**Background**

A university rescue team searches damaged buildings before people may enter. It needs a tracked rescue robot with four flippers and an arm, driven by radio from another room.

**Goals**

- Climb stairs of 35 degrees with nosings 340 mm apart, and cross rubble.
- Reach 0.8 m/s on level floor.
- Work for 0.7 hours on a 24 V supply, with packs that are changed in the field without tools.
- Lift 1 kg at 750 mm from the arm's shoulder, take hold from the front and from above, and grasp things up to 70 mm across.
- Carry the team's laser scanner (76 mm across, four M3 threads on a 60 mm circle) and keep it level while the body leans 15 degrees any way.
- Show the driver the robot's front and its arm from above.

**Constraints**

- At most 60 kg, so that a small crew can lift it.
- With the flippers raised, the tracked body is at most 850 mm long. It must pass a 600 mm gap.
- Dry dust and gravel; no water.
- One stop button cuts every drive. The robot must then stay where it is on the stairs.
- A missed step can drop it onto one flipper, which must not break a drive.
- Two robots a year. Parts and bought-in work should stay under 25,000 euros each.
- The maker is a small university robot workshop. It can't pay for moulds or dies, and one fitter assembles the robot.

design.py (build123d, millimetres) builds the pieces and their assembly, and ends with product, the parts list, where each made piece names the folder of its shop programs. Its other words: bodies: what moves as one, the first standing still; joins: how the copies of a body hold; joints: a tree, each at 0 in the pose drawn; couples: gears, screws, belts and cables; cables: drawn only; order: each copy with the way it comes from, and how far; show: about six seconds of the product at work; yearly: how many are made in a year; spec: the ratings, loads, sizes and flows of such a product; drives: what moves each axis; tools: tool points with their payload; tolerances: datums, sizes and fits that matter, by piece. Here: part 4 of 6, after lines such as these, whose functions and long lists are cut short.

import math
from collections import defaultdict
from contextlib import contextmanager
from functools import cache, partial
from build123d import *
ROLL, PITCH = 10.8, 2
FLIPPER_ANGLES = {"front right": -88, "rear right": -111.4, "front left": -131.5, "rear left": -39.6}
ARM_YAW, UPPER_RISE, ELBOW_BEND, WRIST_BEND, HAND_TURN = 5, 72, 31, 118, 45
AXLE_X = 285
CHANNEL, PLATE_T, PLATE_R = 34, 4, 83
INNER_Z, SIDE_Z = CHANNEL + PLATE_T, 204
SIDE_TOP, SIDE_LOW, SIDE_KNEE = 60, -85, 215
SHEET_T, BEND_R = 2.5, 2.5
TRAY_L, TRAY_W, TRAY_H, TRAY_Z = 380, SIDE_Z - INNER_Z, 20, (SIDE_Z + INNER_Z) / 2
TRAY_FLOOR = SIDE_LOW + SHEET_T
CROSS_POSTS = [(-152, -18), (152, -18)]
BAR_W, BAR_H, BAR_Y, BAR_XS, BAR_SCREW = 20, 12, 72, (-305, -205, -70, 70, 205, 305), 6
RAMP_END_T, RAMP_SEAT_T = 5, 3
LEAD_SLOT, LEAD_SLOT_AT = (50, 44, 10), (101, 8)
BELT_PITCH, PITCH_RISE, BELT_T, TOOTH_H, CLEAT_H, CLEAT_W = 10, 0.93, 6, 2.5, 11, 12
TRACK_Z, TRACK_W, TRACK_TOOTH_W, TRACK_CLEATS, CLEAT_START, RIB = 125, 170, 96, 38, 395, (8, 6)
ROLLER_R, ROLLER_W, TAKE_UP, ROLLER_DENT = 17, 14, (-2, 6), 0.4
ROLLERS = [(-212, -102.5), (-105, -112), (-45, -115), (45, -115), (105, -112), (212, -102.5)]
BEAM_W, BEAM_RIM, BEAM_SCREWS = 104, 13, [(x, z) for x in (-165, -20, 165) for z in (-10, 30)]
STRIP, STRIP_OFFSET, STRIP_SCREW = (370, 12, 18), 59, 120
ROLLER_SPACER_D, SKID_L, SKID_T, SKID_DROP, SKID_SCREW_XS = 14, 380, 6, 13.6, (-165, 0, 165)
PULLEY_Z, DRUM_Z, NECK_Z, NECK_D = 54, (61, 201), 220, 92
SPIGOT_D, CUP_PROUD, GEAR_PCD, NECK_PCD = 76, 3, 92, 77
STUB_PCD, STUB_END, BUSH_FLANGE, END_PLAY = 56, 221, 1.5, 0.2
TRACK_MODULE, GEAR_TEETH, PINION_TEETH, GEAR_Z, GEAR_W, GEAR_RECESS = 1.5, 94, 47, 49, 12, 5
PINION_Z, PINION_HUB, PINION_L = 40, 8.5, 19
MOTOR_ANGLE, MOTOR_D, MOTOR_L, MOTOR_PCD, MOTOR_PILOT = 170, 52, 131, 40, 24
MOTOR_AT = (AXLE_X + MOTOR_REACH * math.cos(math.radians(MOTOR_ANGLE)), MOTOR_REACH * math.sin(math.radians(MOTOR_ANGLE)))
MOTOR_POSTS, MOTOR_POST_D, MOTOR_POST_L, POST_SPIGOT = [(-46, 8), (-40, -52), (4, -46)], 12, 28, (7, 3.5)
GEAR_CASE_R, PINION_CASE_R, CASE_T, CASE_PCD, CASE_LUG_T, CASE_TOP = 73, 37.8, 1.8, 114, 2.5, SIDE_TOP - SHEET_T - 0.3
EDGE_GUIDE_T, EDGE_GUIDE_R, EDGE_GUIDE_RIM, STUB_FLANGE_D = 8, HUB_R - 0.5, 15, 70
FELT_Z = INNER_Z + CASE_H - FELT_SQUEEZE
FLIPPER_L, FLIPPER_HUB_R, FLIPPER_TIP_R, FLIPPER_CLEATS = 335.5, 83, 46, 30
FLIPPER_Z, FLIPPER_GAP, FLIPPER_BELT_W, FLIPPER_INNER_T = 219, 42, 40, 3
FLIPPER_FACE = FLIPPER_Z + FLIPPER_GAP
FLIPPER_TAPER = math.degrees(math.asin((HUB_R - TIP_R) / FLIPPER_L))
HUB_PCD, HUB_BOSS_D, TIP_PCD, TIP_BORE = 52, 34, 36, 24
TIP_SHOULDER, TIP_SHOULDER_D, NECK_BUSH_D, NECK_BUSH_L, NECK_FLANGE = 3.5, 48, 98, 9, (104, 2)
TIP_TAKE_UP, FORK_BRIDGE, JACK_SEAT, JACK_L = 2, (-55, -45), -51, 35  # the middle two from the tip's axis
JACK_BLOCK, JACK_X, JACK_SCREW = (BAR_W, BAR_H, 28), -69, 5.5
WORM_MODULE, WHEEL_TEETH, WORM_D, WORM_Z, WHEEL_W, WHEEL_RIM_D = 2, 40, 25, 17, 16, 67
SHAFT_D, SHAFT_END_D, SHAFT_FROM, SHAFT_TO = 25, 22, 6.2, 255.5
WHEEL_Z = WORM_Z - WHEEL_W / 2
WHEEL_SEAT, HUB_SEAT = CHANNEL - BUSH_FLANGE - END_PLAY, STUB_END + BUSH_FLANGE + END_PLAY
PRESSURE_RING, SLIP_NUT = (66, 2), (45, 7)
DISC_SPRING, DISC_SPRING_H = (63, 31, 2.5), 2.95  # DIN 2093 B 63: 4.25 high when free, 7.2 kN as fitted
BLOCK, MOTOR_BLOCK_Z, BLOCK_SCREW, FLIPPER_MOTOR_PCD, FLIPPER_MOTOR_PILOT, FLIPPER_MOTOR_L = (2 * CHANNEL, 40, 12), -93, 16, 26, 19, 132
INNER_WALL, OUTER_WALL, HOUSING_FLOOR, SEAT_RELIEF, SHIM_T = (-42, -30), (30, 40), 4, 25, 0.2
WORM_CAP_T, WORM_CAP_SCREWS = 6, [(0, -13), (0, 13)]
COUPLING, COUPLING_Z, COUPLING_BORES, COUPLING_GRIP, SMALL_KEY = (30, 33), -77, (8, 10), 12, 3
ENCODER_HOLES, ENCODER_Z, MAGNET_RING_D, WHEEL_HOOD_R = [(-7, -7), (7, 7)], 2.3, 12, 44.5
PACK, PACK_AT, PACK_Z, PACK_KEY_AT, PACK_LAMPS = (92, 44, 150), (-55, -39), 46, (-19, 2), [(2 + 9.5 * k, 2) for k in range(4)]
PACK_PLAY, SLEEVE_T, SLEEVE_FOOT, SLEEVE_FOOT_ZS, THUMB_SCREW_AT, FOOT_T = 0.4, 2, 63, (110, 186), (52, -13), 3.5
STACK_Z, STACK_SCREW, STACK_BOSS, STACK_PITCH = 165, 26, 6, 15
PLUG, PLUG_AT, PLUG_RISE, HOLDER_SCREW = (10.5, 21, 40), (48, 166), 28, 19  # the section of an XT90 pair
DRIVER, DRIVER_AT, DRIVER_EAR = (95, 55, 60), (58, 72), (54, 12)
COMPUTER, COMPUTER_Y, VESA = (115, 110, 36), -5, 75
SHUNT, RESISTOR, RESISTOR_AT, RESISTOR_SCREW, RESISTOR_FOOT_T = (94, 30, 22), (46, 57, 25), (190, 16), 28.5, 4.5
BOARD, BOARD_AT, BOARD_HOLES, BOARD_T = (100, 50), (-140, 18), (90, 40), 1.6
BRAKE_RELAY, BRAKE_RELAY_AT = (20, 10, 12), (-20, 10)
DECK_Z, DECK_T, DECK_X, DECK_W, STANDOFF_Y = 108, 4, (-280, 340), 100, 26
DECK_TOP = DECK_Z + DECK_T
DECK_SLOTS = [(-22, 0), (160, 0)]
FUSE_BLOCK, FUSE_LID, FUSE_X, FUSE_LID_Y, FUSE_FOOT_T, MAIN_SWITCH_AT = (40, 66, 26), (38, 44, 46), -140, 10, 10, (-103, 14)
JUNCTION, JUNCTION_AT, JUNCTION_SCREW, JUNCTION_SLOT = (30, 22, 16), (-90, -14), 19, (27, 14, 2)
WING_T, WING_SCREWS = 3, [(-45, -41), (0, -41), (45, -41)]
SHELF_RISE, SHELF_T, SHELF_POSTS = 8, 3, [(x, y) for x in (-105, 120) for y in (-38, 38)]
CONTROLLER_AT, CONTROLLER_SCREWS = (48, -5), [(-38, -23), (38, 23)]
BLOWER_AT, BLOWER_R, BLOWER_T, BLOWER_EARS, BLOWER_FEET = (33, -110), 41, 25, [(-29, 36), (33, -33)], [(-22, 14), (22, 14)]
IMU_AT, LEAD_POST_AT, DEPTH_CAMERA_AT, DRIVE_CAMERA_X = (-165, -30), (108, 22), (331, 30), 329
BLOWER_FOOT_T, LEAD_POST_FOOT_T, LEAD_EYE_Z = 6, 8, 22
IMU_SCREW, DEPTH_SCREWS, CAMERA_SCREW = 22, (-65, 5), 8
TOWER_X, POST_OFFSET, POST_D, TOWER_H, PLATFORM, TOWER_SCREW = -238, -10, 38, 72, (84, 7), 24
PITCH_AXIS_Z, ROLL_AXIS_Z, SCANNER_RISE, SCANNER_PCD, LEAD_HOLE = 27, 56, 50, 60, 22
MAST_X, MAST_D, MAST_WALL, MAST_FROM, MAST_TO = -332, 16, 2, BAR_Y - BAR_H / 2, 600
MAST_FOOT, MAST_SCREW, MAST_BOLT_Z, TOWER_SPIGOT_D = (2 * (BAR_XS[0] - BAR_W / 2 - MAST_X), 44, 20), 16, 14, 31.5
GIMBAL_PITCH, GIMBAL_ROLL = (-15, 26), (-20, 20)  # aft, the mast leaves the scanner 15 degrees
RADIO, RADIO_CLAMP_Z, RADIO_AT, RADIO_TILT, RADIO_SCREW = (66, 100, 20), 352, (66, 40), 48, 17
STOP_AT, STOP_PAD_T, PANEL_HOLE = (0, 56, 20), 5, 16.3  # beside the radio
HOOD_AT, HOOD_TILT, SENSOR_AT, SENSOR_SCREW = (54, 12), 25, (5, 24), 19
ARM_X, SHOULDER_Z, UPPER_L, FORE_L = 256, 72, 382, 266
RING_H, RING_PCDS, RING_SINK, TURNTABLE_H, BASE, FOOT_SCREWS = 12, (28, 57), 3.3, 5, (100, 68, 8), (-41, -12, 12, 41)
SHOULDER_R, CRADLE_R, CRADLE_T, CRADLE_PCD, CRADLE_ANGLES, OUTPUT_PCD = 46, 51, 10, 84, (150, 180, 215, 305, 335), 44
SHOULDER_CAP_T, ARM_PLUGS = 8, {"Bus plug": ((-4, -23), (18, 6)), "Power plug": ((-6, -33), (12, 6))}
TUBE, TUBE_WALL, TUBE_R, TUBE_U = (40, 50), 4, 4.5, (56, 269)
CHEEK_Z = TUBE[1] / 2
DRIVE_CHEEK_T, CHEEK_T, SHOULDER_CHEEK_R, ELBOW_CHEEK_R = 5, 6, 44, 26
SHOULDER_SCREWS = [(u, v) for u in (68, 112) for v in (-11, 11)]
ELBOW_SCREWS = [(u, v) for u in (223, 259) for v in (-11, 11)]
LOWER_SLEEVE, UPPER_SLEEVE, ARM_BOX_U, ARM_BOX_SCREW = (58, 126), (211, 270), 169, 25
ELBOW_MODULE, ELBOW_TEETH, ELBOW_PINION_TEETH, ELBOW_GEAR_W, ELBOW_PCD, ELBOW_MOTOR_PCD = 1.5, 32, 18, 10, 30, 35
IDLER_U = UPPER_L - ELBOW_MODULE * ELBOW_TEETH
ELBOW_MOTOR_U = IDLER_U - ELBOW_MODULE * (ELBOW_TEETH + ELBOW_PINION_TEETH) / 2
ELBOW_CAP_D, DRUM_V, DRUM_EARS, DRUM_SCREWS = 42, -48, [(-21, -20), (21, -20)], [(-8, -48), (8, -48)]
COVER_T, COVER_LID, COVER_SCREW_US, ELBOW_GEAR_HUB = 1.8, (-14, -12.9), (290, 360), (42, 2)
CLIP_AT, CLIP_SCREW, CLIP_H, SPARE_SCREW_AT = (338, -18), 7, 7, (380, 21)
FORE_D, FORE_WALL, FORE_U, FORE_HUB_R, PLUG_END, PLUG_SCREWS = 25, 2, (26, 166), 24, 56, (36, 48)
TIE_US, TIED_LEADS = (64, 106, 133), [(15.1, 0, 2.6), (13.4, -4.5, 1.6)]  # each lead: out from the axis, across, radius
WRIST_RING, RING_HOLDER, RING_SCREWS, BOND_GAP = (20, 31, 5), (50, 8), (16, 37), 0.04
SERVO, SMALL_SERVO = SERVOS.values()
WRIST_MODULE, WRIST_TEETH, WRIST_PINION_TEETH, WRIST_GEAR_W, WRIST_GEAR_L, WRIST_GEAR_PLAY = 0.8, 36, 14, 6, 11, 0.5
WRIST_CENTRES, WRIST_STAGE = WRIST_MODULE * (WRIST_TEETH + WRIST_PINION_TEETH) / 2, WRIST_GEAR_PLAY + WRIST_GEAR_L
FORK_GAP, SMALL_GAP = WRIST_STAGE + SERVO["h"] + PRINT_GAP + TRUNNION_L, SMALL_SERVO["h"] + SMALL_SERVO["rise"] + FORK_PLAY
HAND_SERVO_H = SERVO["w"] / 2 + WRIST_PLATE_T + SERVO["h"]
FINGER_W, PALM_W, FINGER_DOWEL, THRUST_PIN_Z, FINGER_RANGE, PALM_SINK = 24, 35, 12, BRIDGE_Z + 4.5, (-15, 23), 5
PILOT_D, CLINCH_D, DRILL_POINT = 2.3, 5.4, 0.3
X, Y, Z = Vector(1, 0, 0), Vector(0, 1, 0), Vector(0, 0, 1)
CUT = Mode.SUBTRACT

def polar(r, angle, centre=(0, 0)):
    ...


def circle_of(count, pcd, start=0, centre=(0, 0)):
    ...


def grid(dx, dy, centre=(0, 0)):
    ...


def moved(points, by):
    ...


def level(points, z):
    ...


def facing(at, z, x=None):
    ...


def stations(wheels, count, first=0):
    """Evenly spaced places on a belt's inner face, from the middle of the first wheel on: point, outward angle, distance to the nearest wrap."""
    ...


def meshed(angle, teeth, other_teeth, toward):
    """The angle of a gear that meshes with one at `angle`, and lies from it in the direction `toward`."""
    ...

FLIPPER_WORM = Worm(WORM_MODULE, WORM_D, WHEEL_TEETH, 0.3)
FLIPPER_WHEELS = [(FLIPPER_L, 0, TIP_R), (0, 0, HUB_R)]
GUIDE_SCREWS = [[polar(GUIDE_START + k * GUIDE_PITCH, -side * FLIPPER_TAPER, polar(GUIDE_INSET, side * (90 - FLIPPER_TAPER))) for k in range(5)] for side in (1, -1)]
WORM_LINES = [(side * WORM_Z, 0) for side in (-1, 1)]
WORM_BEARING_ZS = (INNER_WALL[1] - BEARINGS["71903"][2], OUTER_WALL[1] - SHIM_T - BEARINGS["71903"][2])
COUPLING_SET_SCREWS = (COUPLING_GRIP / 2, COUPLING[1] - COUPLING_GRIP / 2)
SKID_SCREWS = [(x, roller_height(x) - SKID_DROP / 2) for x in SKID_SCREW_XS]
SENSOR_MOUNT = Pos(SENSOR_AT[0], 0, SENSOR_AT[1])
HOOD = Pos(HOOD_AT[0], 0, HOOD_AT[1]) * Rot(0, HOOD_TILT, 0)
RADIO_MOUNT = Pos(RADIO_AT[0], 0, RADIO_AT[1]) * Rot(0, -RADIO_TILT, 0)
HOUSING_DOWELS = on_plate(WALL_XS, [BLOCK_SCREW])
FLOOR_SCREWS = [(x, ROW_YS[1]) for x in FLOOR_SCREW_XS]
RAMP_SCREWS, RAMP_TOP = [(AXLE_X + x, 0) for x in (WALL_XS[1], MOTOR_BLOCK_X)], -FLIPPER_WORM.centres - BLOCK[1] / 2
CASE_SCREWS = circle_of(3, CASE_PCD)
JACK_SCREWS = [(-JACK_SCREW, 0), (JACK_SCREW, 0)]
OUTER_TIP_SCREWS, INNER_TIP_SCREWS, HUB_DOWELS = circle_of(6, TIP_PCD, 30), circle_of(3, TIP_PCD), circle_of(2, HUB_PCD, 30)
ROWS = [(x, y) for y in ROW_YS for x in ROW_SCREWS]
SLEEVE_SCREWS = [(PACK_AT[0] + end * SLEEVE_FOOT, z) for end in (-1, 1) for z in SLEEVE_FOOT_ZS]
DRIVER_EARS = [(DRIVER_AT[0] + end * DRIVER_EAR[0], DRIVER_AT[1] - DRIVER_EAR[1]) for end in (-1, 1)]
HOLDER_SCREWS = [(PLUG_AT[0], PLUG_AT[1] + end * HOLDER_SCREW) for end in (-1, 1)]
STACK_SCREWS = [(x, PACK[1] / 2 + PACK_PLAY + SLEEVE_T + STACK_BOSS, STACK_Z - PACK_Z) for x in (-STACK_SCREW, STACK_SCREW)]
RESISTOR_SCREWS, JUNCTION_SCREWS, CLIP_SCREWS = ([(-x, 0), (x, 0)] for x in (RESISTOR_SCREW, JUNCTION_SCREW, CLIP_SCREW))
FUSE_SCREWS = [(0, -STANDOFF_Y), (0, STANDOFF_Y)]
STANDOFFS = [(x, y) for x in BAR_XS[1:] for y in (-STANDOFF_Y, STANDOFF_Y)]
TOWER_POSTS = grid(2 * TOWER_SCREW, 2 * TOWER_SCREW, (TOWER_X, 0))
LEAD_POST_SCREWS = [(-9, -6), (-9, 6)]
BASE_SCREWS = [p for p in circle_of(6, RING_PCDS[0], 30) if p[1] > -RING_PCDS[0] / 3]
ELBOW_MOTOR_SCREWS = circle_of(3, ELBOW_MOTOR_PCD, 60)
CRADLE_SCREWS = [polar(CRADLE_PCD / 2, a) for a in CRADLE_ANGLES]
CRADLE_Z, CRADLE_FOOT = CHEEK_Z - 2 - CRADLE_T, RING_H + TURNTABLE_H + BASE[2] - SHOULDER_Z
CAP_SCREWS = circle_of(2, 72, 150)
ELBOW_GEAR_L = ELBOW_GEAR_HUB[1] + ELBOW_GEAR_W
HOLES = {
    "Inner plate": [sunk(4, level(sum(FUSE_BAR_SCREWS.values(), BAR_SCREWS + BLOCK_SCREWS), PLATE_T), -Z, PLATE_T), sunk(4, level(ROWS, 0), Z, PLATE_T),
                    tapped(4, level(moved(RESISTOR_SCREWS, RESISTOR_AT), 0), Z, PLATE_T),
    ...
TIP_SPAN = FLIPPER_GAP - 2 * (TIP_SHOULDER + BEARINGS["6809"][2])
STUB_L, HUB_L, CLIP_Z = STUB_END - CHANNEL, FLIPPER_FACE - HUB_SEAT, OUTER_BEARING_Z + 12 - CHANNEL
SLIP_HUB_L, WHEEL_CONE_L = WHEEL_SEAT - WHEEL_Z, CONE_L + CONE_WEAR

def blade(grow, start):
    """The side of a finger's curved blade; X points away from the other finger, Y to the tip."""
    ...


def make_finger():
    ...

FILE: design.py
def make_grip_tape():
    finger = make_finger()
    with BuildPart() as tape:
        extrude(blade(2, 17), FINGER_W / 2 + 2, both=True)
        fillet(tape.edges().filter_by(lambda edge: edge.center().Y > 18), 1.5)
        with Locations(*[Pos(18, y, 0) * Rot(0, 0, 12) for y in range(26, 70, 10)]):
            with Locations((0, 0, -FINGER_W / 2 - 2), (0, 0, FINGER_W / 2 + 2)):
                Box(40, 0.8, 1.2, mode=CUT)
        add(finger, mode=CUT)
    return tape.part


# ---------------------------------------------------------------- stance
SIDES = {"right": Location(Plane.XZ), "left": Rot(0, 0, 180) * Location(Plane.XZ)}
CORNERS = {"front right": ("right", 1), "rear right": ("right", -1), "front left": ("left", -1), "rear left": ("left", 1)}
AXLES = {corner: SIDES[side] * Pos(end * AXLE_X, 0, 0) for corner, (side, end) in CORNERS.items()}
FLIPPERS = {corner: AXLES[corner] * Rot(0, 0, angle) for corner, angle in FLIPPER_ANGLES.items()}
BELT_Z = FLIPPER_Z + FLIPPER_GAP / 2
LEAN = Rot(0, -PITCH, 0) * Rot(-ROLL, 0, 0)


def lowest_cleat(flipper):
    half = (CLEAT_W + 0.5) / 2 - (CLEAT_H + 1.5) * math.tan(math.radians(9))
    corners = [polar(way * half, angle + 90, polar(BELT_T + CLEAT_H, angle, at)) for at, angle, _ in stations(FLIPPER_WHEELS, FLIPPER_CLEATS) for way in (-1, 1)]
    return min((LEAN * flipper * Pos(x, y, BELT_Z + edge * FLIPPER_BELT_W / 2)).position.Z for x, y in corners for edge in (-1, 1))


STAND = Pos(0, 0, -min(map(lowest_cleat, FLIPPERS.values()))) * LEAN
CHASSIS, OVER = Location(), Rot(180, 0, 0)
DECK = Pos(0, 0, DECK_Z)
TURRET = Pos(ARM_X, 0, DECK_TOP) * Rot(0, 0, ARM_YAW)
SHOULDER = TURRET * Pos(0, 0, SHOULDER_Z) * Location(Plane.XZ)
UPPER = SHOULDER * Rot(0, 0, UPPER_RISE)
FORE = UPPER * Pos(UPPER_L, 0, 0) * Rot(0, 0, -ELBOW_BEND)
WRIST = FORE * Pos(FORE_L, 0, 0) * Rot(0, 0, -WRIST_BEND)
HAND = WRIST * facing((HAND_SERVO_H + SERVO["rise"], 0, 0), X, (0, *polar(-1, HAND_TURN)))
GIMBAL = Pos(TOWER_X, 0, DECK_TOP + TOWER_H + PLATFORM[1]) * Rot(0, 0, 90)
CRADLE, TABLE = GIMBAL * Pos(0, 0, PITCH_AXIS_Z), GIMBAL * Pos(0, 0, ROLL_AXIS_Z)
SCANNER = TABLE * Pos(0, -POST_OFFSET, SCANNER_RISE) * Rot(0, 0, -90)
MAST_HEAD, RADIO_CLAMP = Pos(MAST_X, 0, MAST_TO), Pos(MAST_X, 0, RADIO_CLAMP_Z)


# ---------------------------------------------------------------- assembly, in its order
places, bodies, bench = defaultdict(list), defaultdict(list, frame=[]), [[]]
joins, joints, couples, drives, cables = [], [], [], [], []


def point(frame, at=(0, 0, 0)):
    return [round(v, 4) for v in (STAND * frame * Pos(*at)).position]


def heading(frame, way=Z):
    return [round(v, 6) for v in (STAND * frame * Pos(*way)).position - (STAND * frame).position]


def add_copy(piece, place, body):
    places[piece].append(STAND * place)
    bodies[body].append(f"{piece}-{len(places[piece])}")
    return bodies[body][-1]


def step(copies, frame, way, travel, **more):
    bench[-1].append({"put": copies, **({"from": heading(frame, way), "travel": travel} if bench[-1] and not more else more)})


def put(piece, place, body="frame", way=Z, travel=40, **more):
    """Puts one copy; it comes from `way` in its own axes."""
    copy = add_copy(piece, place, body)
    step([copy], place, way, travel, **more)
    return copy


def put_all(piece, frame, points, along, body="frame", travel=None):
    """Drives one screw, or the like, at each point of the frame."""
    copies = [add_copy(piece, frame * facing(at, -along), body) for at in points]
    step(copies, frame, -along, travel or float(piece.rpartition("x")[2]) + 6)
    return copies


def put_unit(parts, frame, way=Z, travel=40):
    """Puts the parts (piece, place, body) of one bought unit together."""
    copies = [add_copy(*part) for part in parts]
    step(copies, frame, way, travel)
    return copies


@contextmanager
def aside(name, frame, way, travel):
    """What is put inside is built on the bench first, and then brought in as one."""
    bench.append([])
    yield
    steps = bench.pop()
    bench[-1].append({"group": name, "steps": steps})
    first = all("group" in s for s in bench[-1])
    bench[-1].append({"put": [f"@{name}"], **({} if first else {"from": heading(frame, way), "travel": travel})})


def join(how, first, *others):
    joins.extend([first, other, how] for other in others)


def put_bearing(number, place, inner_body, outer_body, way=Z, travel=20):
    return put_unit([(f"Bearing {number} inner", place, inner_body), (f"Bearing {number} outer", place, outer_body)], place, way, travel)


def hinge(name, on, moves, frame, span=None, way=Z):
    joints.append({"name": name, "type": "hinge", "on": on, "moves": moves, "at": point(frame), "axis": heading(frame, way), **({"range": list(span)} if span else {})})


def drive(joint, by, rated, peak, speed, **more):
    drives.append({"joint": joint, "by": by, "rated": rated, "peak": peak, "speed": speed, **more})


def couple(follows, driver, between, **more):
    couples.append({"follows": follows, "drive": driver, "between": between, **more})


def corners_of(side):
    return [corner for corner, (its_side, _) in CORNERS.items() if its_side == side]


def loop_floor(side):
    return SIDES[side] * facing((0, TRAY_FLOOR, 0), Y, X)


wheels, rollers, pulleys, tracks, pinions, track_motors, flipper_motors = {}, defaultdict(list), {}, {}, {}, {}, {}


def fit_flipper_shaft(corner):
    axle, flipper, body = AXLES[corner], FLIPPERS[corner], f"{corner} flipper"
    stub = put("Stub axle", axle * Pos(0, 0, CHANNEL))
    put_all("Cap screw M5x12", axle, level(circle_of(6, STUB_PCD), CHANNEL), Z)
    join("press", stub, put("Flanged bush", axle * Pos(0, 0, CHANNEL) * OVER), put("Flanged bush", axle * Pos(0, 0, STUB_END)))
    with aside(f"{corner} shaft", axle, Z, 230):
        shaft = put("Flipper shaft", flipper, body)
        ring = put("Magnet ring", flipper * Pos(0, 0, SHAFT_FROM), body, -Z, 10)
        join("glue", ring, shaft, put("Encoder magnet", flipper * Pos(0, 0, SHAFT_FROM), body, -Z, 10))
    with aside(f"{corner} slip hub", axle, -Z, 40):  # its nut is set on the bench with a torque wrench, and locked with thread locker
        hub = flipper * Pos(0, 0, WHEEL_Z)
        put("Slip hub", hub, body)
        wheels[corner] = put("Worm wheel", hub, body)
        put("Pressure ring", hub * Pos(0, 0, WHEEL_CONE_L), body, travel=20)
        put("Disc spring", hub * Pos(0, 0, WHEEL_CONE_L + PRESSURE_RING[1]), body, travel=20)
        put("Slip nut", hub * Pos(0, 0, WHEEL_CONE_L + PRESSURE_RING[1] + DISC_SPRING_H), body, travel=20)
    join("snap", put("Shaft circlip", flipper * Pos(0, 0, WHEEL_Z - 1.2) * Rot(0, 0, 180), body, -Z, 10), shaft)
    return stub


def put_tray(piece, place):
    """Puts a tray and presses its nuts in."""
    tray = put(piece, place)
    for hole in HOLES[piece]:
        if hole["d"] == CLINCH_D:
            join("press", tray, *put_all("Clinch nut M4", place, hole["points"], hole["along"], travel=6))


def fit_roller_beam(side):
    frame = SIDES[side]
    beam = frame * facing((0, SIDE_LOW, TRACK_Z), -Y, X)
    put("Roller beam", beam)
    put_all("Button screw M4x8", beam, level(BEAM_SCREWS, SHEET_T), -Z)
    for k, (x, y) in enumerate(ROLLERS, 1):
        put("Roller spacer", frame * Pos(x, y, TRACK_Z - BEAM_W / 2 + SHEET_T), way=-Y)
        for name, turn in (("outer", CHASSIS), ("inner", OVER)):
            place, body = frame * Pos(x, y, TRACK_Z) * turn * Pos(0, 0, BEAM_W / 2), f"{side} {name} roller {k}"
            rollers[side].append((body, put_unit([("Roller sleeve", place, "frame"), ("Roller tyre", place, body)], place, travel=20)[1]))
            put_all("Button screw M8x30", place, [(0, 0, ROLLER_W)], -Z)
            hinge(body, "frame", body, frame * Pos(x, y, (frame.inverse() * place).position.Z))
    for way in (-1, 1):
        middle = TRACK_Z + way * (BEAM_W / 2 - SHEET_T - SKID_T / 2)
        put("Skid", frame * Pos(0, 0, middle - SKID_T / 2), way=-Y)
        put_all("Black screw M4x16", frame, level(SKID_SCREWS, TRACK_Z + way * BEAM_W / 2), -way * Z)
        put_all("Lock nut M4", frame, level(SKID_SCREWS, middle - way * SKID_T / 2), way * Z, travel=12)


def fit_bottom_tray(side):
    frame, floor = SIDES[side], loop_floor(side)
    put_tray("Bottom tray", frame * facing((0, SIDE_LOW, TRAY_Z), Y, X))
    fit_roller_beam(side)
    place = frame * Pos(*PACK_AT, PACK_Z)
    with aside(f"{side} pack sleeve", frame, Y, 40):
        sleeve = put("Pack sleeve", place)
        join("press", sleeve, *put_all("Insert M5x8", place, [(*THUMB_SCREW_AT, PACK[2])], -Z), *put_all("Insert M3x6", place, STACK_SCREWS, -Y))
    put_all("Button screw M4x8", floor, [(x, -z, FOOT_T) for x, z in SLEEVE_SCREWS], -Z)
    stack = place * facing((0, *STACK_SCREWS[0][1:]), Y, X)
    for k in range(2):
        put("Flipper driver", stack * Pos(0, 0, k * STACK_PITCH))
    put_all("Cap screw M3x35", stack, [(x, 0, 2 * STACK_PITCH) for x in (-STACK_SCREW, STACK_SCREW)], -Z)
    put("Track driver", floor * Pos(DRIVER_AT[0], -DRIVER_AT[1], 0))
    put_all("Button screw M4x8", floor, [(x, -z, FOOT_T) for x, z in DRIVER_EARS], -Z)
    holder = put("Plug holder", floor * Pos(PLUG_AT[0], -PLUG_AT[1], 0))
    put_all("Button screw M4x8", floor, [(x, -z, FOOT_T) for x, z in HOLDER_SCREWS], -Z)
    join("glue", holder, put("Pack plug", floor * Pos(PLUG_AT[0], -PLUG_AT[1], PLUG_RISE)))


def fit_track_motor(side):
    frame = SIDES[side]
    line, body = frame * Pos(*MOTOR_AT, 0), f"{side} pinion"
    angle = meshed(0, GEAR_TEETH, PINION_TEETH, MOTOR_ANGLE) - 10 * 360 / PINION_TEETH  # ten teeth on, the set screw faces the guard's opening
    turned, face = line * Rot(0, 0, angle), INNER_Z + MOTOR_POST_L + PLATE_T
    with aside(f"{side} track motor", frame, Z, 200):
        put("Motor plate", line * Pos(0, 0, face - PLATE_T))
        track_motors[side] = put_unit([("Track motor", line * Pos(0, 0, face) * OVER, "frame"), ("Track motor shaft", turned * Pos(0, 0, face) * OVER, body)], frame)
        put_all("Flat screw M4x12", line, level(circle_of(4, MOTOR_PCD, 45), face - PLATE_T), Z)
        put("Pinion guard", frame * Pos(AXLE_X, 0, INNER_Z), way=-Z)
        pinions[side] = put("Track pinion", turned * Pos(0, 0, PINION_Z), body, -Z)
        put_all("Set screw M4x6", turned, [(0, 12, PINION_Z + 4)], -Y, body)
    put_all("Button screw M5x12", line, level(MOTOR_POSTS, face), -Z)


def build_side(side):
    frame = SIDES[side]
    plate = put("Inner plate", frame * Pos(0, 0, CHANNEL))
    stubs = {corner: fit_flipper_shaft(corner) for corner in corners_of(side)}
    join("snap", put("Plate edge trim", frame * Pos(*LEAD_SLOT_AT, CHANNEL) * Rot(0, 0, 90), travel=12), plate)
    for piece, screw, points in (("Cross post", "Button screw M6x16", CROSS_POSTS), ("Motor post", "Button screw M5x12", moved(MOTOR_POSTS, MOTOR_AT))):
        for at in points:
            put(piece, frame * Pos(*at, INNER_Z))
            put_all(screw, frame, [(*at, CHANNEL)], Z)
    inward = frame * Pos(*BOARD_AT, CHANNEL) * OVER
    if side == "right":
        put("Computer", frame * Pos(0, COMPUTER_Y, CHANNEL) * OVER)
        put_all("Button screw M4x10", frame, level(grid(VESA, VESA, (0, COMPUTER_Y)), INNER_Z), -Z)
        put("Battery switch", inward * Pos(-BOARD_HOLES[0] / 2, 0, 0))
        put("Contactor", inward * Pos(BOARD_HOLES[0] / 2, 0, 0))
        put_all("Button screw M3x8", inward, level(grid(*BOARD_HOLES), 4), -Z)
        resistor = frame * Pos(*RESISTOR_AT, CHANNEL) * OVER
        put("Brake resistor", resistor)
        put_all("Button screw M4x8", resistor, level(RESISTOR_SCREWS, RESISTOR_FOOT_T), -Z)
    else:
        put("USB hub", frame * Pos(0, COMPUTER_Y + VESA / 2, CHANNEL) * OVER)
        put("Shunt regulator", frame * Pos(0, COMPUTER_Y - VESA / 2, CHANNEL) * OVER)
        put_all("Button screw M4x10", frame, level(grid(VESA, VESA, (0, COMPUTER_Y)), INNER_Z), -Z)
        put_all("Board spacer", inward, level(grid(*BOARD_HOLES), 0), -Z, travel=10)
        with aside("power board", inward, Z, 40):
            board = put("Power board", inward * Pos(0, 0, 5))
            join("glue", board, put("Brake relay", inward * Pos(*BRAKE_RELAY_AT, 5 + BOARD_T)))  # soldered
        put_all("Button screw M3x10", inward, level(grid(*BOARD_HOLES), 5 + BOARD_T), -Z)
    with aside(f"{side} bottom tray", frame, Z, 200):
        fit_bottom_tray(side)
    fit_track_motor(side)
    with aside(f"{side} top tray", frame, Y, 50):
        put_tray("Top tray", frame * facing((0, SIDE_TOP, TRAY_Z), -Y, X))
    put_all("Flat screw M4x10", frame, level(ROWS, CHANNEL), Z)
    return stubs


def fit_cross_members():
    for x in (*BAR_XS, FUSE_X):
        bar = Pos(x, 0, BAR_Y)
        if abs(x) < AXLE_X:
            put("Cross member", bar, way=Y)
            continue
        holder = Rot(0, 0, 0 if x > 0 else 180) * Pos(AXLE_X, 0, 0) * Location(Plane.XZ)
        with aside(f"encoders at {x}", CHASSIS, Y, 80):
            put("Cross member", bar)
            put("Encoder holder", holder, way=-Y)
            put_all("Button screw M4x12", holder, [(abs(x) - AXLE_X, BAR_Y - BAR_H / 2 - 5, z) for z in (-8, 8)], Y)
            for turn in (CHASSIS, Rot(0, 180, 0)):
                put("Encoder", holder * turn * Pos(0, 0, ENCODER_Z))
                put_all("Encoder screw", holder * turn, level(ENCODER_HOLES, ENCODER_Z + 1.6), -Z, travel=40)


def fit_worms(end):
    """Both worms of one end, with their housing and motors, rise into mesh from below."""
    frame = Rot(0, 0, 0 if end == "front" else 180) * facing((AXLE_X, 0, -FLIPPER_WORM.centres), X, Y)
    lines = {}
    with aside(f"{end} worms", CHASSIS, -Z, 100):
        housing = put("Worm housing", frame)
        for side in SIDES:
            corner = f"{end} {side}"
            body, way = f"{corner} worm", CORNERS[corner][1]
            line = frame * Pos(*WORM_LINES[(end == "front") == (side == "left")], 0)
            turned = line * Rot(0, 0, 90 - WHEEL_TEETH * way * (FLIPPER_ANGLES[corner] + 90))
            with aside(body, frame, Z, 110):
                worm = put("Flipper worm", turned, body)
                join("press", worm, *[put_bearing("71903", line * Pos(0, 0, z), body, "frame", outward * Z, 30)[0] for z, outward in zip(WORM_BEARING_ZS, (-1, 1))])
            put("Worm coupling", turned * Pos(0, 0, COUPLING_Z), body, -Z, 25)
            lines[corner] = line, turned, worm
        put_all("Worm shim", frame, level(WORM_LINES, OUTER_WALL[1] - SHIM_T), -Z, travel=10)
        put("Worm cap", frame * Pos(0, 0, OUTER_WALL[1]), travel=15)
        put_all("Flat screw M5x16", frame, level(WORM_CAP_SCREWS, OUTER_WALL[1] + WORM_CAP_T), -Z)
        with aside(f"{end} flipper motors", frame, -Z, 20):
            put("Motor block", frame * Pos(0, 0, MOTOR_BLOCK_Z))
            for corner, (line, turned, worm) in lines.items():
                face = Pos(0, 0, MOTOR_BLOCK_Z)
                motor = put_unit([("Flipper motor", line * face, "frame"), ("Flipper motor shaft", turned * face, f"{corner} worm")], frame, -Z)
                put_all("Cap screw M3x16", line * face, level(circle_of(4, FLIPPER_MOTOR_PCD, 45), BLOCK[2]), -Z)
                hinge(f"{corner} flipper", "frame", f"{corner} flipper", AXLES[corner] * Pos(0, 0, STUB_END), (-180, 180))
                hinge(f"{corner} worm", "frame", f"{corner} worm", line)
                couple(f"{corner} worm", f"{corner} flipper", [worm, wheels[corner]], ratio=-WHEEL_TEETH * CORNERS[corner][1])
                drive(f"{corner} flipper", motor, 75, 100, 30, brake=True)
                flipper_motors[corner] = motor[0]
        for corner, (_, turned, _) in lines.items():
            put_all("Set screw M4x6", turned, [(-bore / 2 - 6, 0, COUPLING_Z + z) for bore, z in zip(COUPLING_BORES, COUPLING_SET_SCREWS)], X, f"{corner} worm")
    for side in SIDES:
        dowels = [at for at in HOUSING_DOWELS if at[0] * CORNERS[f"{end} {side}"][1] > 0]
        join("press", housing, *put_all("Dowel 4x16", SIDES[side], level(dowels, CHANNEL - 8), -Z))


def fit_floor():
    with aside("floor", CHASSIS, -Z, 80):
        put_tray("Floor plate", Pos(0, 0, SIDE_LOW))
    for frame in SIDES.values():
        put_all("Button screw M4x12", frame, level(FLOOR_SCREWS, INNER_Z + SHEET_T), -Z)
    for end in (CHASSIS, Rot(0, 0, 180)):
        put("Floor ramp", end, way=-Z, travel=80)
        put_all("Button screw M4x10", end, level(RAMP_SCREWS, RAMP_TOP - RAMP_SEAT_T), Z)


def put_cupped_bearings(cup, number, pulley, low, high, axle_body, body):
    """Bonds a cup into each end of a pulley and presses a bearing into it. low, high: the frames of the bearings' outer faces, with Z inward."""
    for place in (low, high):
        seat = put(cup, place, body, -Z, 25)
        join("glue", pulley, seat)
        join("press", seat, put_bearing(number, place, axle_body, body, -Z, 25)[1])


def fit_track(side, stubs):
    frame = SIDES[side]
    driven, idle = sorted(corners_of(side), key=lambda corner: -CORNERS[corner][1])
    case = frame * Pos(AXLE_X, 0, INNER_Z)
    put("Edge guide", case, travel=190)
    put("Gear case", case, travel=190)
    put_all("Button screw M3x14", case, level(CASE_SCREWS, EDGE_GUIDE_T + CASE_LUG_T), -Z)
    for corner, joint in ((driven, f"{side} track"), (idle, f"{side} idler")):
        axle, drum = AXLES[corner], f"{corner} pulleys"
        with aside(drum, axle, Z, 190):
            pulleys[corner] = put("Main pulley", axle * Pos(0, 0, PULLEY_Z), drum)
            put_cupped_bearings("Main bearing cup", "6908", pulleys[corner], axle * Pos(0, 0, PULLEY_Z), axle * Pos(0, 0, CHANNEL + CLIP_Z) * OVER, "frame", drum)
            # the inserts are melted in
            join("press", pulleys[corner], *put_all("Insert M5x8", axle, level(circle_of(4, NECK_PCD), NECK_Z), -Z, drum))
            if corner == driven:
                join("press", pulleys[corner], *put_all("Insert M5x8", axle, level(circle_of(4, GEAR_PCD, 45), DRUM_Z[0]), Z, drum))
                join("glue", pulleys[corner], put("Felt ring", axle * Pos(0, 0, FELT_Z), drum, -Z, 20))
                gear = put("Track gear", axle * Pos(0, 0, GEAR_Z), drum, -Z)
                put_all("Cap screw M5x14", axle, level(circle_of(4, GEAR_PCD, 45), GEAR_Z + GEAR_RECESS), Z, drum)
        join("snap", put("Axle circlip", axle * Pos(0, 0, CHANNEL + CLIP_Z), travel=12), stubs[corner])
        hinge(joint, "frame", drum, axle * Pos(0, 0, TRACK_Z))
    for way in (-1, 1):
        strip = frame * facing((0, SIDE_TOP + STRIP[2] / 2, TRACK_Z + way * STRIP_OFFSET), Y, X)
        put("Slide strip", strip)
        put_all("Flat screw M4x25", strip, [(x, 0, STRIP[2] / 2 - 0.5) for x in (-STRIP_SCREW, STRIP_SCREW)], -Z)
    put("Side plate", frame * Pos(0, 0, SIDE_Z), travel=70)
    put_all("Black screw M4x10", frame, level(ROWS, SIDE_Z + PLATE_T), -Z)
    put_all("Brass screw M6x16", frame, level(CROSS_POSTS, SIDE_Z + PLATE_T), -Z)
    sleeve = frame * Pos(*PACK_AT, PACK_Z)
    put("Battery pack", sleeve, travel=PACK[2] + 20)
    put_all("Thumb screw", sleeve, [(*THUMB_SCREW_AT, PACK[2])], -Z, travel=20)
    tracks[side] = put("Track", frame * Pos(0, 0, TRACK_Z), in_place="wound")  # laid round the pulleys, and closed by the pins of its splice
    hinge(f"{side} pinion", "frame", f"{side} pinion", frame * Pos(*MOTOR_AT, GEAR_Z))
    couple(f"{side} pinion", f"{side} track", [pinions[side], gear], ratio=-GEAR_TEETH / PINION_TEETH)
    couple(f"{side} idler", f"{side} track", [pulleys[idle], pulleys[driven]], belt=tracks[side])
    for roller, tyre in rollers[side]:
        couple(roller, f"{side} track", [tyre, pulleys[driven]], belt=tracks[side])
    drive(f"{side} track", track_motors[side], 20, 50, 720, brake=True)

def fit_flipper(corner):
    axle, frame, body, tip_body = AXLES[corner], FLIPPERS[corner], f"{corner} flipper", f"{corner} tip"
    tip, inner_face = frame * Pos(FLIPPER_L, 0, FLIPPER_Z), FLIPPER_Z - FLIPPER_INNER_T
    side, end = CORNERS[corner]
    with aside(f"{corner} flipper frame", frame, Z, 70):
        put("Flipper inner plate", frame * Pos(0, 0, inner_face), body)
        put("Neck bush", frame * Pos(0, 0, FLIPPER_Z), body, travel=15)
        for screws, turn in zip(GUIDE_SCREWS, (-FLIPPER_TAPER, 180 + FLIPPER_TAPER)):
            put("Flipper guide", frame * Pos(*screws[2], BELT_Z) * Rot(0, 0, turn), body)
            put_all("Button screw M4x16", frame, level(screws[::4], inner_face), Z, body)
        put("Tip axle", tip, body)
        put_all("Black screw M3x10", tip, level(INNER_TIP_SCREWS, -FLIPPER_INNER_T), Z, body)
        far_face = tip * Pos(0, 0, FLIPPER_GAP - TIP_SHOULDER)
        with aside(tip_body, tip, Z, 50):
            idler = put("Tip pulley", tip * Pos(0, 0, TIP_SHOULDER), tip_body)
            put("Tip sleeve", tip * Pos(0, 0, (FLIPPER_GAP - TIP_SPAN) / 2), body)
            put_cupped_bearings("Tip bearing cup", "6809", idler, tip * Pos(0, 0, TIP_SHOULDER), far_face * OVER, body, tip_body)
        put("Tip spacer", far_face, body, travel=10)
        put("Tip fork", tip, body, -X, 30)
        jack = tip * Pos(JACK_X, 0, 0)
        put("Jack block", jack, body, travel=45)
        put_all("Button screw M4x12", jack, level(JACK_SCREWS, -FLIPPER_INNER_T), Z, body)
        put_all("Hex screw M5x35", tip, [(JACK_SEAT - JACK_L, 0, FLIPPER_GAP / 2)], X, body)
    pulley = put("Flipper pulley", axle * Pos(0, 0, NECK_Z), f"{corner} pulleys", travel=55)
    put_all("Cap screw M5x14", axle, level(circle_of(4, NECK_PCD), NECK_Z + 6), -Z, f"{corner} pulleys")
    hub = put("Flipper hub", frame * Pos(0, 0, HUB_SEAT), body, travel=50)
    put("End washer", frame * Pos(0, 0, FLIPPER_FACE - 5), body, travel=15)
    put_all("Black screw M8x20", frame, [(0, 0, FLIPPER_FACE - 2)], -Z, body)
    belt = put("Flipper belt", frame * Pos(0, 0, BELT_Z), body, travel=55)
    put("Flipper outer plate", frame * Pos(0, 0, FLIPPER_FACE), body, travel=15)
    face = FLIPPER_FACE + PLATE_T
    join("press", hub, *put_all("Dowel 6x12", frame, level(HUB_DOWELS, face - 12), -Z, body))
    put_all("Black flat screw M4x12", frame, level(circle_of(6, HUB_PCD), face), -Z, body)
    put_all("Button screw M4x16", frame, level(GUIDE_SCREWS[0] + GUIDE_SCREWS[1], face), -Z, body)
    put_all("Black screw M3x10", tip, level(OUTER_TIP_SCREWS, face - FLIPPER_Z), -Z, body)
    hinge(tip_body, body, tip_body, tip)
    couple(tip_body, f"{side} track" if end > 0 else f"{side} idler", [idler, pulley], belt=belt)


def put_servo(name, case_place, horn_turn, case_body, horn_body, way=Z, travel=50):
    return put_unit([(name, case_place, case_body), (f"{name} horn", case_place * Rot(0, 0, horn_turn), horn_body)], case_place, way, travel)


def put_clamp(piece, frame, screw_z, mast):
    put_all("Cap screw M4x20", frame, [(-16.5, -6, screw_z)], Y)
    put_all("Lock nut M4", frame, [(-16.5, 6, screw_z)], -Y, travel=12)
    join("clamp", piece, mast)


def fit_fuse_block():
    """All power leads are fixed to it from above, before the deck goes on."""
    place = Pos(FUSE_X, 0, BAR_Y + BAR_H / 2)
    put("Fuse block", place)
    put_all("Cap screw M4x20", place, level(FUSE_SCREWS, FUSE_FOOT_T), -Z, travel=FUSE_LID[2] + 15)


def fit_deck():
    put_all("Deck standoff", CHASSIS, level(STANDOFFS, BAR_Y + BAR_H / 2), -Z, travel=15)
    top, ring = Pos(0, 0, DECK_TOP), Pos(ARM_X, 0, DECK_TOP)
    with aside("deck", CHASSIS, Z, 70):
        deck = put("Deck", DECK)
        for at in DECK_SLOTS:
            join("snap", put("Plate edge trim", DECK * Pos(*at, 0), travel=12), deck)
        actuator = put_unit([("Base actuator", ring * Pos(0, 0, -DECK_T), "frame"), ("Base actuator shaft", TURRET * Pos(0, 0, -DECK_T), "turret")], ring, -Z)
        put_unit([("Roller ring outer", ring, "frame"), ("Roller ring inner", TURRET, "turret")], ring)
        put_all("Cap screw M3x20", ring, level(circle_of(6, RING_PCDS[1]), RING_H - RING_SINK), -Z)
        put("Camera", DECK * Pos(DRIVE_CAMERA_X, 0, 0), way=-Z)
        put_all("Flat screw M3x10", top, [(DRIVE_CAMERA_X, y, 0) for y in (-CAMERA_SCREW, CAMERA_SCREW)], -Z)
        put("Depth camera", top * Pos(*DEPTH_CAMERA_AT, 0))
        put_all("Button screw M3x10", DECK, level(moved([(0, y) for y in DEPTH_SCREWS], DEPTH_CAMERA_AT), 0), Z)
        put("Inertial unit", top * Pos(*IMU_AT, 0))
        put_all("Button screw M3x10", DECK, level(moved([(-IMU_SCREW, 0), (IMU_SCREW, 0)], IMU_AT), 0), Z)
    put_all("Black screw M4x12", top, level(STANDOFFS, 0), -Z)
    hinge("base", "frame", "turret", TURRET, (-170 - ARM_YAW, 170 - ARM_YAW))
    drive("base", actuator, 15, 35, 60, brake=True)
    put("Wing", top)
    put_all("Black screw M4x8", top, level(WING_SCREWS, WING_T), -Z)
    blower = top * Pos(*BLOWER_AT, WING_T)
    put("Blower bracket", blower)
    put_all("Black screw M3x10", blower, level(BLOWER_FEET, BLOWER_FOOT_T), -Z)
    wheel = blower * facing((0, -2.1, BLOWER_R), -Y)
    fan = put_unit([("Blower", blower, "frame"), ("Blower wheel", wheel, "blower wheel")], blower, -Y)
    put_all("Tapping screw 2.9x9.5", blower, [(x, -3, BLOWER_R + z) for x, z in BLOWER_EARS], Y)
    hinge("blower", "frame", "blower wheel", wheel)
    drive("blower", fan, 0.01, 0.02, 18000)
    put_all("Shelf standoff", top, level(SHELF_POSTS, 0), -Z, travel=12)
    with aside("shelf", CHASSIS, Z, 40):
        plate = put("Shelf", top * Pos(0, 0, SHELF_RISE))
        join("snap", put("Shelf edge trim", top * Pos(*DECK_SLOTS[0], SHELF_RISE), travel=12), plate)
        put("Main switch", top * Pos(*MAIN_SWITCH_AT, SHELF_RISE + SHELF_T))
        put("Panel nut", top * Pos(*MAIN_SWITCH_AT, SHELF_RISE) * OVER)
    shelf = top * Pos(0, 0, SHELF_RISE + SHELF_T)
    put_all("Button screw M3x8", shelf, level(SHELF_POSTS, 0), -Z)
    put("Controller", shelf * Pos(*CONTROLLER_AT, 0))
    put_all("Black screw M3x6", shelf, level(moved(CONTROLLER_SCREWS, CONTROLLER_AT), 3), -Z)
    put("Arm junction", shelf * Pos(*JUNCTION_AT, 0))
    put_all("Black screw M3x6", shelf, level(moved(JUNCTION_SCREWS, JUNCTION_AT), 3), -Z)
    put("Lead post", shelf * Pos(*LEAD_POST_AT, 0))
    put_all("Black screw M3x12", shelf, level(moved(LEAD_POST_SCREWS, LEAD_POST_AT), LEAD_POST_FOOT_T), -Z)


def fit_tower():
    s = SMALL_SERVO
    top, horn = SMALL_GAP / 2 - s["rise"], circle_of(4, s["pcd"], 45)
    put_all("Tower standoff", CHASSIS, level(TOWER_POSTS, DECK_TOP), -Z, travel=12)
    put("Tower", Pos(TOWER_X, 0, DECK_TOP), travel=80)
    put("Gimbal foot", GIMBAL)
    put_all("Button screw M3x16", GIMBAL, level(grid(2 * TOWER_SCREW, 2 * TOWER_SCREW), 3), -Z)
    pitch = put_servo("Small servo", CRADLE * facing((top, 0, 0), X, -Z), 0, "frame", "gimbal cradle", -X)
    put_all("Black screw M3x10", CRADLE, [(top - s["h"] / 2, s["w"] / 2 + 4, -x) for x in s["holes"]], -Y)
    with aside("gimbal cradle", GIMBAL, Z, 40):
        put("Gimbal cradle", CRADLE, "gimbal cradle")
        roll = put_servo("Small servo", TABLE * facing((0, -top, 0), -Y, -X), 0, "gimbal cradle", "scanner table", -Y)
        put_all("Flat screw M3x8", TABLE, [(-x, s["h"] / 2 - top, -s["w"] / 2 - 3) for x in s["holes"]], Z, "gimbal cradle")
    put_all("Cap screw M2x8", CRADLE, [(SMALL_GAP / 2 + 3, y, z) for y, z in horn], -X, "gimbal cradle")
    put_all("Pivot screw", CRADLE, [(top - s["h"], 0, 0)], X, travel=15)
    with aside("scanner table", GIMBAL, Z, 40):
        put("Scanner table", TABLE, "scanner table")
        scanner = put_unit([("Scanner", SCANNER, "scanner table"), ("Scanner head", SCANNER, "scanner head")], SCANNER)
        put_all("Button screw M3x10", SCANNER, level(circle_of(4, SCANNER_PCD, 45), -5), Z, "scanner table")
    put_all("Cap screw M2x8", TABLE, [(x, -SMALL_GAP / 2 - 3, z) for x, z in horn], Y, "scanner table")
    put_all("Pivot screw", TABLE, [(0, s["h"] - top, 0)], -Y, "gimbal cradle", 15)
    hinge("scanner pitch", "frame", "gimbal cradle", CRADLE, GIMBAL_PITCH, X)
    hinge("scanner roll", "gimbal cradle", "scanner table", TABLE, GIMBAL_ROLL, -Y)
    hinge("scan", "scanner table", "scanner head", SCANNER)
    drive("scanner roll", roll, 0.3, 1, 120)
    drive("scanner pitch", pitch, 0.3, 1, 120)
    drive("scan", scanner, 0.01, 0.02, 3600)


def fit_mast():
    foot = Pos(MAST_X, 0, MAST_FROM)
    put("Mast foot", foot * Pos(0, 0, MAST_FOOT[2] / 2))
    put_all("Cap screw M5x45", foot, [(-MAST_FOOT[0] / 2, y, BAR_H / 2) for y in (-MAST_SCREW, MAST_SCREW)], X)
    mast = put("Mast", foot, travel=50)
    put_all("Cap screw M4x50", foot, [(0, -MAST_FOOT[1] / 2, MAST_BOLT_Z)], Y)
    put_all("Lock nut M4", foot, [(0, MAST_FOOT[1] / 2, MAST_BOLT_Z)], -Y, travel=8)
    return mast


def fit_mast_units(mast):
    with aside("radio", CHASSIS, Z, MAST_TO - RADIO_CLAMP_Z + 20):
        bracket = put("Radio bracket", RADIO_CLAMP)
        put("Radio", RADIO_CLAMP * RADIO_MOUNT, way=-Z)
        put_all("Button screw M3x10", RADIO_CLAMP * RADIO_MOUNT, [(-15, y, 4) for y in (-RADIO_SCREW, RADIO_SCREW)], -Z)
        put("Stop button", RADIO_CLAMP * Pos(*STOP_AT))
        put("Panel nut", RADIO_CLAMP * Pos(*STOP_AT) * OVER * Pos(0, 0, STOP_PAD_T))
    put_clamp(bracket, RADIO_CLAMP, 0, mast)
    with aside("mast head", CHASSIS, Z, 40):
        head = put("Mast head", MAST_HEAD)
        put("Camera", MAST_HEAD * HOOD * Pos(4, 0, 0), way=X)
        put_all("Button screw M3x10", MAST_HEAD * HOOD, [(4, y, 4) for y in (-CAMERA_SCREW, CAMERA_SCREW)], -Z)
        put("Gas and sound sensor", MAST_HEAD * SENSOR_MOUNT)
        put_all("Tapping screw 2.9x9.5", MAST_HEAD * SENSOR_MOUNT, [(x, 0, 3) for x in (-SENSOR_SCREW, SENSOR_SCREW)], -Z)
    put_clamp(head, MAST_HEAD, -15, mast)


def fit_upper_arm():
    base, body = TURRET * Pos(0, 0, RING_H + TURNTABLE_H), "upper arm"
    put("Turntable", TURRET, "turret")
    with aside("arm base", TURRET, Z, 20):
        put("Arm base", base, "turret")
        put("Shoulder cradle", SHOULDER * Pos(0, 0, CRADLE_Z), "turret", Y)
        put_all("Flat screw M5x16", base, [(x, -CRADLE_Z - CRADLE_T / 2, 0) for x in FOOT_SCREWS], Z, "turret")
    put_all("Flat screw M3x20", base, level(BASE_SCREWS, BASE[2]), -Z, "turret")
    actuator = put_unit([("Shoulder actuator", SHOULDER, "turret"), ("Shoulder output", UPPER, body)], SHOULDER, -Z, 70)
    put_all("Flat screw M4x20", SHOULDER, level(CRADLE_SCREWS, CRADLE_Z + CRADLE_T), -Z, "turret")
    outside, back = CHEEK_Z + DRIVE_CHEEK_T, UPPER * OVER * Pos(0, 0, CHEEK_Z)
    put("Drive cheek", UPPER * Pos(0, 0, CHEEK_Z), body, travel=20)
    put_all("Black flat screw M4x12", UPPER, level(circle_of(6, OUTPUT_PCD), outside), -Z, body)
    put("Upper arm tube", UPPER, body, X, 80)
    put_all("Flat screw M4x10", UPPER, level(SHOULDER_SCREWS, outside), -Z, body)
    with aside("idle cheek", UPPER, -Z, 20):
        cheek = put("Idle cheek", back, body)
        rings = put_bearing("6802", back, "turret", body, -Z)
    join("press", cheek, rings[1])
    join("glue", actuator[0], rings[0])  # retaining compound of low strength
    put_all("Flat screw M4x10", back, level(SHOULDER_SCREWS, CHEEK_T), -Z, body)
    with aside("shoulder cap", UPPER, Z, 20):
        cap = put("Shoulder cap", UPPER * Pos(0, 0, outside), body)
        join("glue", cap, *[put(name, UPPER * Pos(*at, outside + 3), body, travel=12) for name, (at, _) in ARM_PLUGS.items()])
    put_all("Black screw M3x12", UPPER, level(CAP_SCREWS, outside + SHOULDER_CAP_T), -Z, body)
    put("Lower sleeve", UPPER, body, X, 230)
    put_all("Button screw M3x8", UPPER, [(sum(LOWER_SLEEVE) / 2, TUBE[0] / 2 + 5, 0)], -Y, body)
    for at, way in (((0, CHEEK_Z), Z), ((TUBE[0] / 2, 0), Y), ((-TUBE[0] / 2, 0), -Y)):
        box = UPPER * facing((ARM_BOX_U, *at), way, X)
        put("Arm driver", box, body)
        put_all("Cap screw M3x20", box, [(x, 0, 17) for x in (-ARM_BOX_SCREW, ARM_BOX_SCREW)], -Z, body)
    hinge("shoulder", "turret", body, SHOULDER, (-UPPER_RISE, 180 - UPPER_RISE))
    drive("shoulder", actuator, 40, 90, 45, brake=True)


def fit_elbow():
    body, outside = "upper arm", CHEEK_Z + CHEEK_T
    gear_angle = -ELBOW_BEND
    idler_angle = meshed(gear_angle, ELBOW_TEETH, ELBOW_TEETH, 180)
    idler_line, motor_line = UPPER * Pos(IDLER_U, 0, 0), UPPER * Pos(ELBOW_MOTOR_U, 0, 0)
    turned = motor_line * Rot(0, 0, meshed(idler_angle, ELBOW_TEETH, ELBOW_PINION_TEETH, 180))
    rings = []
    for piece, turn in (("Motor cheek", OVER), ("Port cheek", CHASSIS)):
        place = UPPER * turn * Pos(0, 0, CHEEK_Z)
        with aside(piece.lower(), place, Z, 30):
            cheek = put(piece, place, body)
            rings.append(put_bearing("6803", place * Pos(UPPER_L, 0, 0), "forearm", body, -Z))
            if piece == "Port cheek":
                put("Lead clip", place * Pos(*CLIP_AT, -CLIP_H), body, -Z, 15)
                put_all("Tapping screw 2.9x13", place, level(moved(CLIP_SCREWS, CLIP_AT), CHEEK_T), -Z, body)
                put_all("Button screw M3x6", place, [(*SPARE_SCREW_AT, CHEEK_T)], -Z, body)
        join("press", cheek, rings[-1][1])
        put_all("Flat screw M4x10", place, level(ELBOW_SCREWS, CHEEK_T), -Z, body)
        if piece == "Motor cheek":
            with aside("idler", UPPER, Z, 20):
                seat = idler_line * Rot(0, 0, idler_angle) * Pos(0, 0, 0.5 - CHEEK_Z)
                idler = put("Elbow idler", seat, "elbow idler")
                join("press", idler, put("Idler bush", seat, "elbow idler", travel=15))
                put("Idler axle", idler_line * Pos(0, 0, -CHEEK_Z), body, travel=25)
    put("Upper sleeve", UPPER, body, X, 220)
    put_all("Button screw M3x8", UPPER, [(sum(UPPER_SLEEVE) / 2, TUBE[0] / 2 + 5, 0)], -Y, body)
    face = Pos(0, 0, -outside)
    motor = put_unit([("Elbow motor", motor_line * face, body), ("Elbow motor shaft", turned * face, "elbow pinion")], UPPER, -Z)
    put_all("Flat screw M4x12", motor_line, level(ELBOW_MOTOR_SCREWS, -CHEEK_Z), -Z, body)
    pinion = put("Elbow pinion", turned * Pos(0, 0, 0.5 - CHEEK_Z), "elbow pinion", travel=70)
    put_all("Set screw M4x4", turned, [(0, -9, 16.5 - CHEEK_Z)], Y, "elbow pinion")
    join("snap", put("Elbow cap", motor_line * Pos(0, 0, CHEEK_Z), body, travel=15), cheek)
    with aside("forearm", UPPER, X, 70):
        put("Forearm hub", FORE, "forearm")
        gear = put("Elbow gear", FORE * Pos(0, 0, -FORE_D / 2) * OVER, "forearm")
        put_all("Flat screw M4x20", FORE, level(circle_of(4, ELBOW_PCD, 45), -FORE_D / 2 - ELBOW_GEAR_L), Z, "forearm")
        tube = put("Forearm tube", FORE, "forearm", X)
        for way in (-1, 1):
            put_all("Black screw M4x10", FORE, [(u, way * FORE_D / 2, 0) for u in PLUG_SCREWS], -way * Y, "forearm")
    put("Elbow spacer", FORE * Pos(0, 0, FORE_D / 2), "forearm", Y)
    join("glue", put("Elbow shaft", FORE * Pos(0, 0, -CHEEK_Z - 5), "forearm", travel=70), rings[0][0], rings[1][0])
    put_all("Set screw M4x6", FORE, [(-14.5, 0, 0)], X, "forearm", 80)
    for piece, way in (("Upper gear cover", 1), ("Lower gear cover", -1)):
        put(piece, UPPER, body, way * Y, 35)
        put_all("Button screw M3x8", UPPER, [(u, way * (ELBOW_CHEEK_R + COVER_T), -CHEEK_Z - CHEEK_T / 2) for u in COVER_SCREW_US], -way * Y, body)
    bracket = motor_line * Pos(0, 0, -outside - 3)
    with aside("cable drum", UPPER, -Y, 50):
        put("Drum bracket", bracket, body)
        put("Cable drum", bracket * Pos(0, DRUM_V, 0) * OVER, body)
        put_all("Tapping screw 2.9x9.5", bracket, level(DRUM_SCREWS, 3), -Z, body)
    put_all("Button screw M3x8", bracket, level(DRUM_EARS, 0), Z, body)
    hinge("elbow", body, "forearm", FORE, (ELBOW_BEND - 150, ELBOW_BEND + 150))
    hinge("elbow idler", body, "elbow idler", idler_line)
    hinge("elbow pinion", body, "elbow pinion", motor_line)
    couple("elbow idler", "elbow", [idler, gear], ratio=-1)
    couple("elbow pinion", "elbow idler", [pinion, idler], ratio=-ELBOW_TEETH / ELBOW_PINION_TEETH)
    drive("elbow", motor, 20, 30, 60, brake=True)
    return tube


def put_geared_servo(name, face, gear_angle, body, way):
    """Puts a servo whose pinion meshes with a wrist gear. face: on the gear's axis in the plane of the servo's face, with X toward the pinion."""
    line = face * Pos(WRIST_CENTRES, 0, 0)
    turned = line * Rot(0, 0, meshed(gear_angle, WRIST_TEETH, WRIST_PINION_TEETH, 0))
    return put_unit([("Servo", line * Rot(0, 0, 180), body), ("Servo pinion", turned, name)], face, way, 55), line


def put_wrist_ring(housing, flange, body, moving, lid=0):
    """Screws a roll axis's bearing to the housing, over a lid of that thickness. Gives its inner ring."""
    join("press", housing, *put_all("Insert M3x6", flange, level(grid(*RING_SCREWS), -lid), -Z, body))
    if lid:
        put("Roll lid", flange * Pos(0, 0, -lid), body, travel=20)
    with aside(f"{moving} ring", flange, Z, 15):
        holder, seat = put("Ring holder", flange, body), flange * Pos(0, 0, SERVO["rise"])
        outer, inner = put_unit([("Wrist ring outer", seat, body), ("Wrist ring inner", seat, moving)], seat, travel=12)
    join("glue", holder, outer)  # retaining compound
    put_all("Flat screw M3x16", flange, level(grid(*RING_SCREWS), RING_HOLDER[1]), -Z, body)
    return inner


def tie_place(u):
    """On the forearm tube, with X toward the leads, which wind from its near side to its far side."""
    return facing((u, 0, 0), X, Z) * Rot(0, 0, 180 * (u - TIE_US[0]) / (TIE_US[2] - TIE_US[0]))
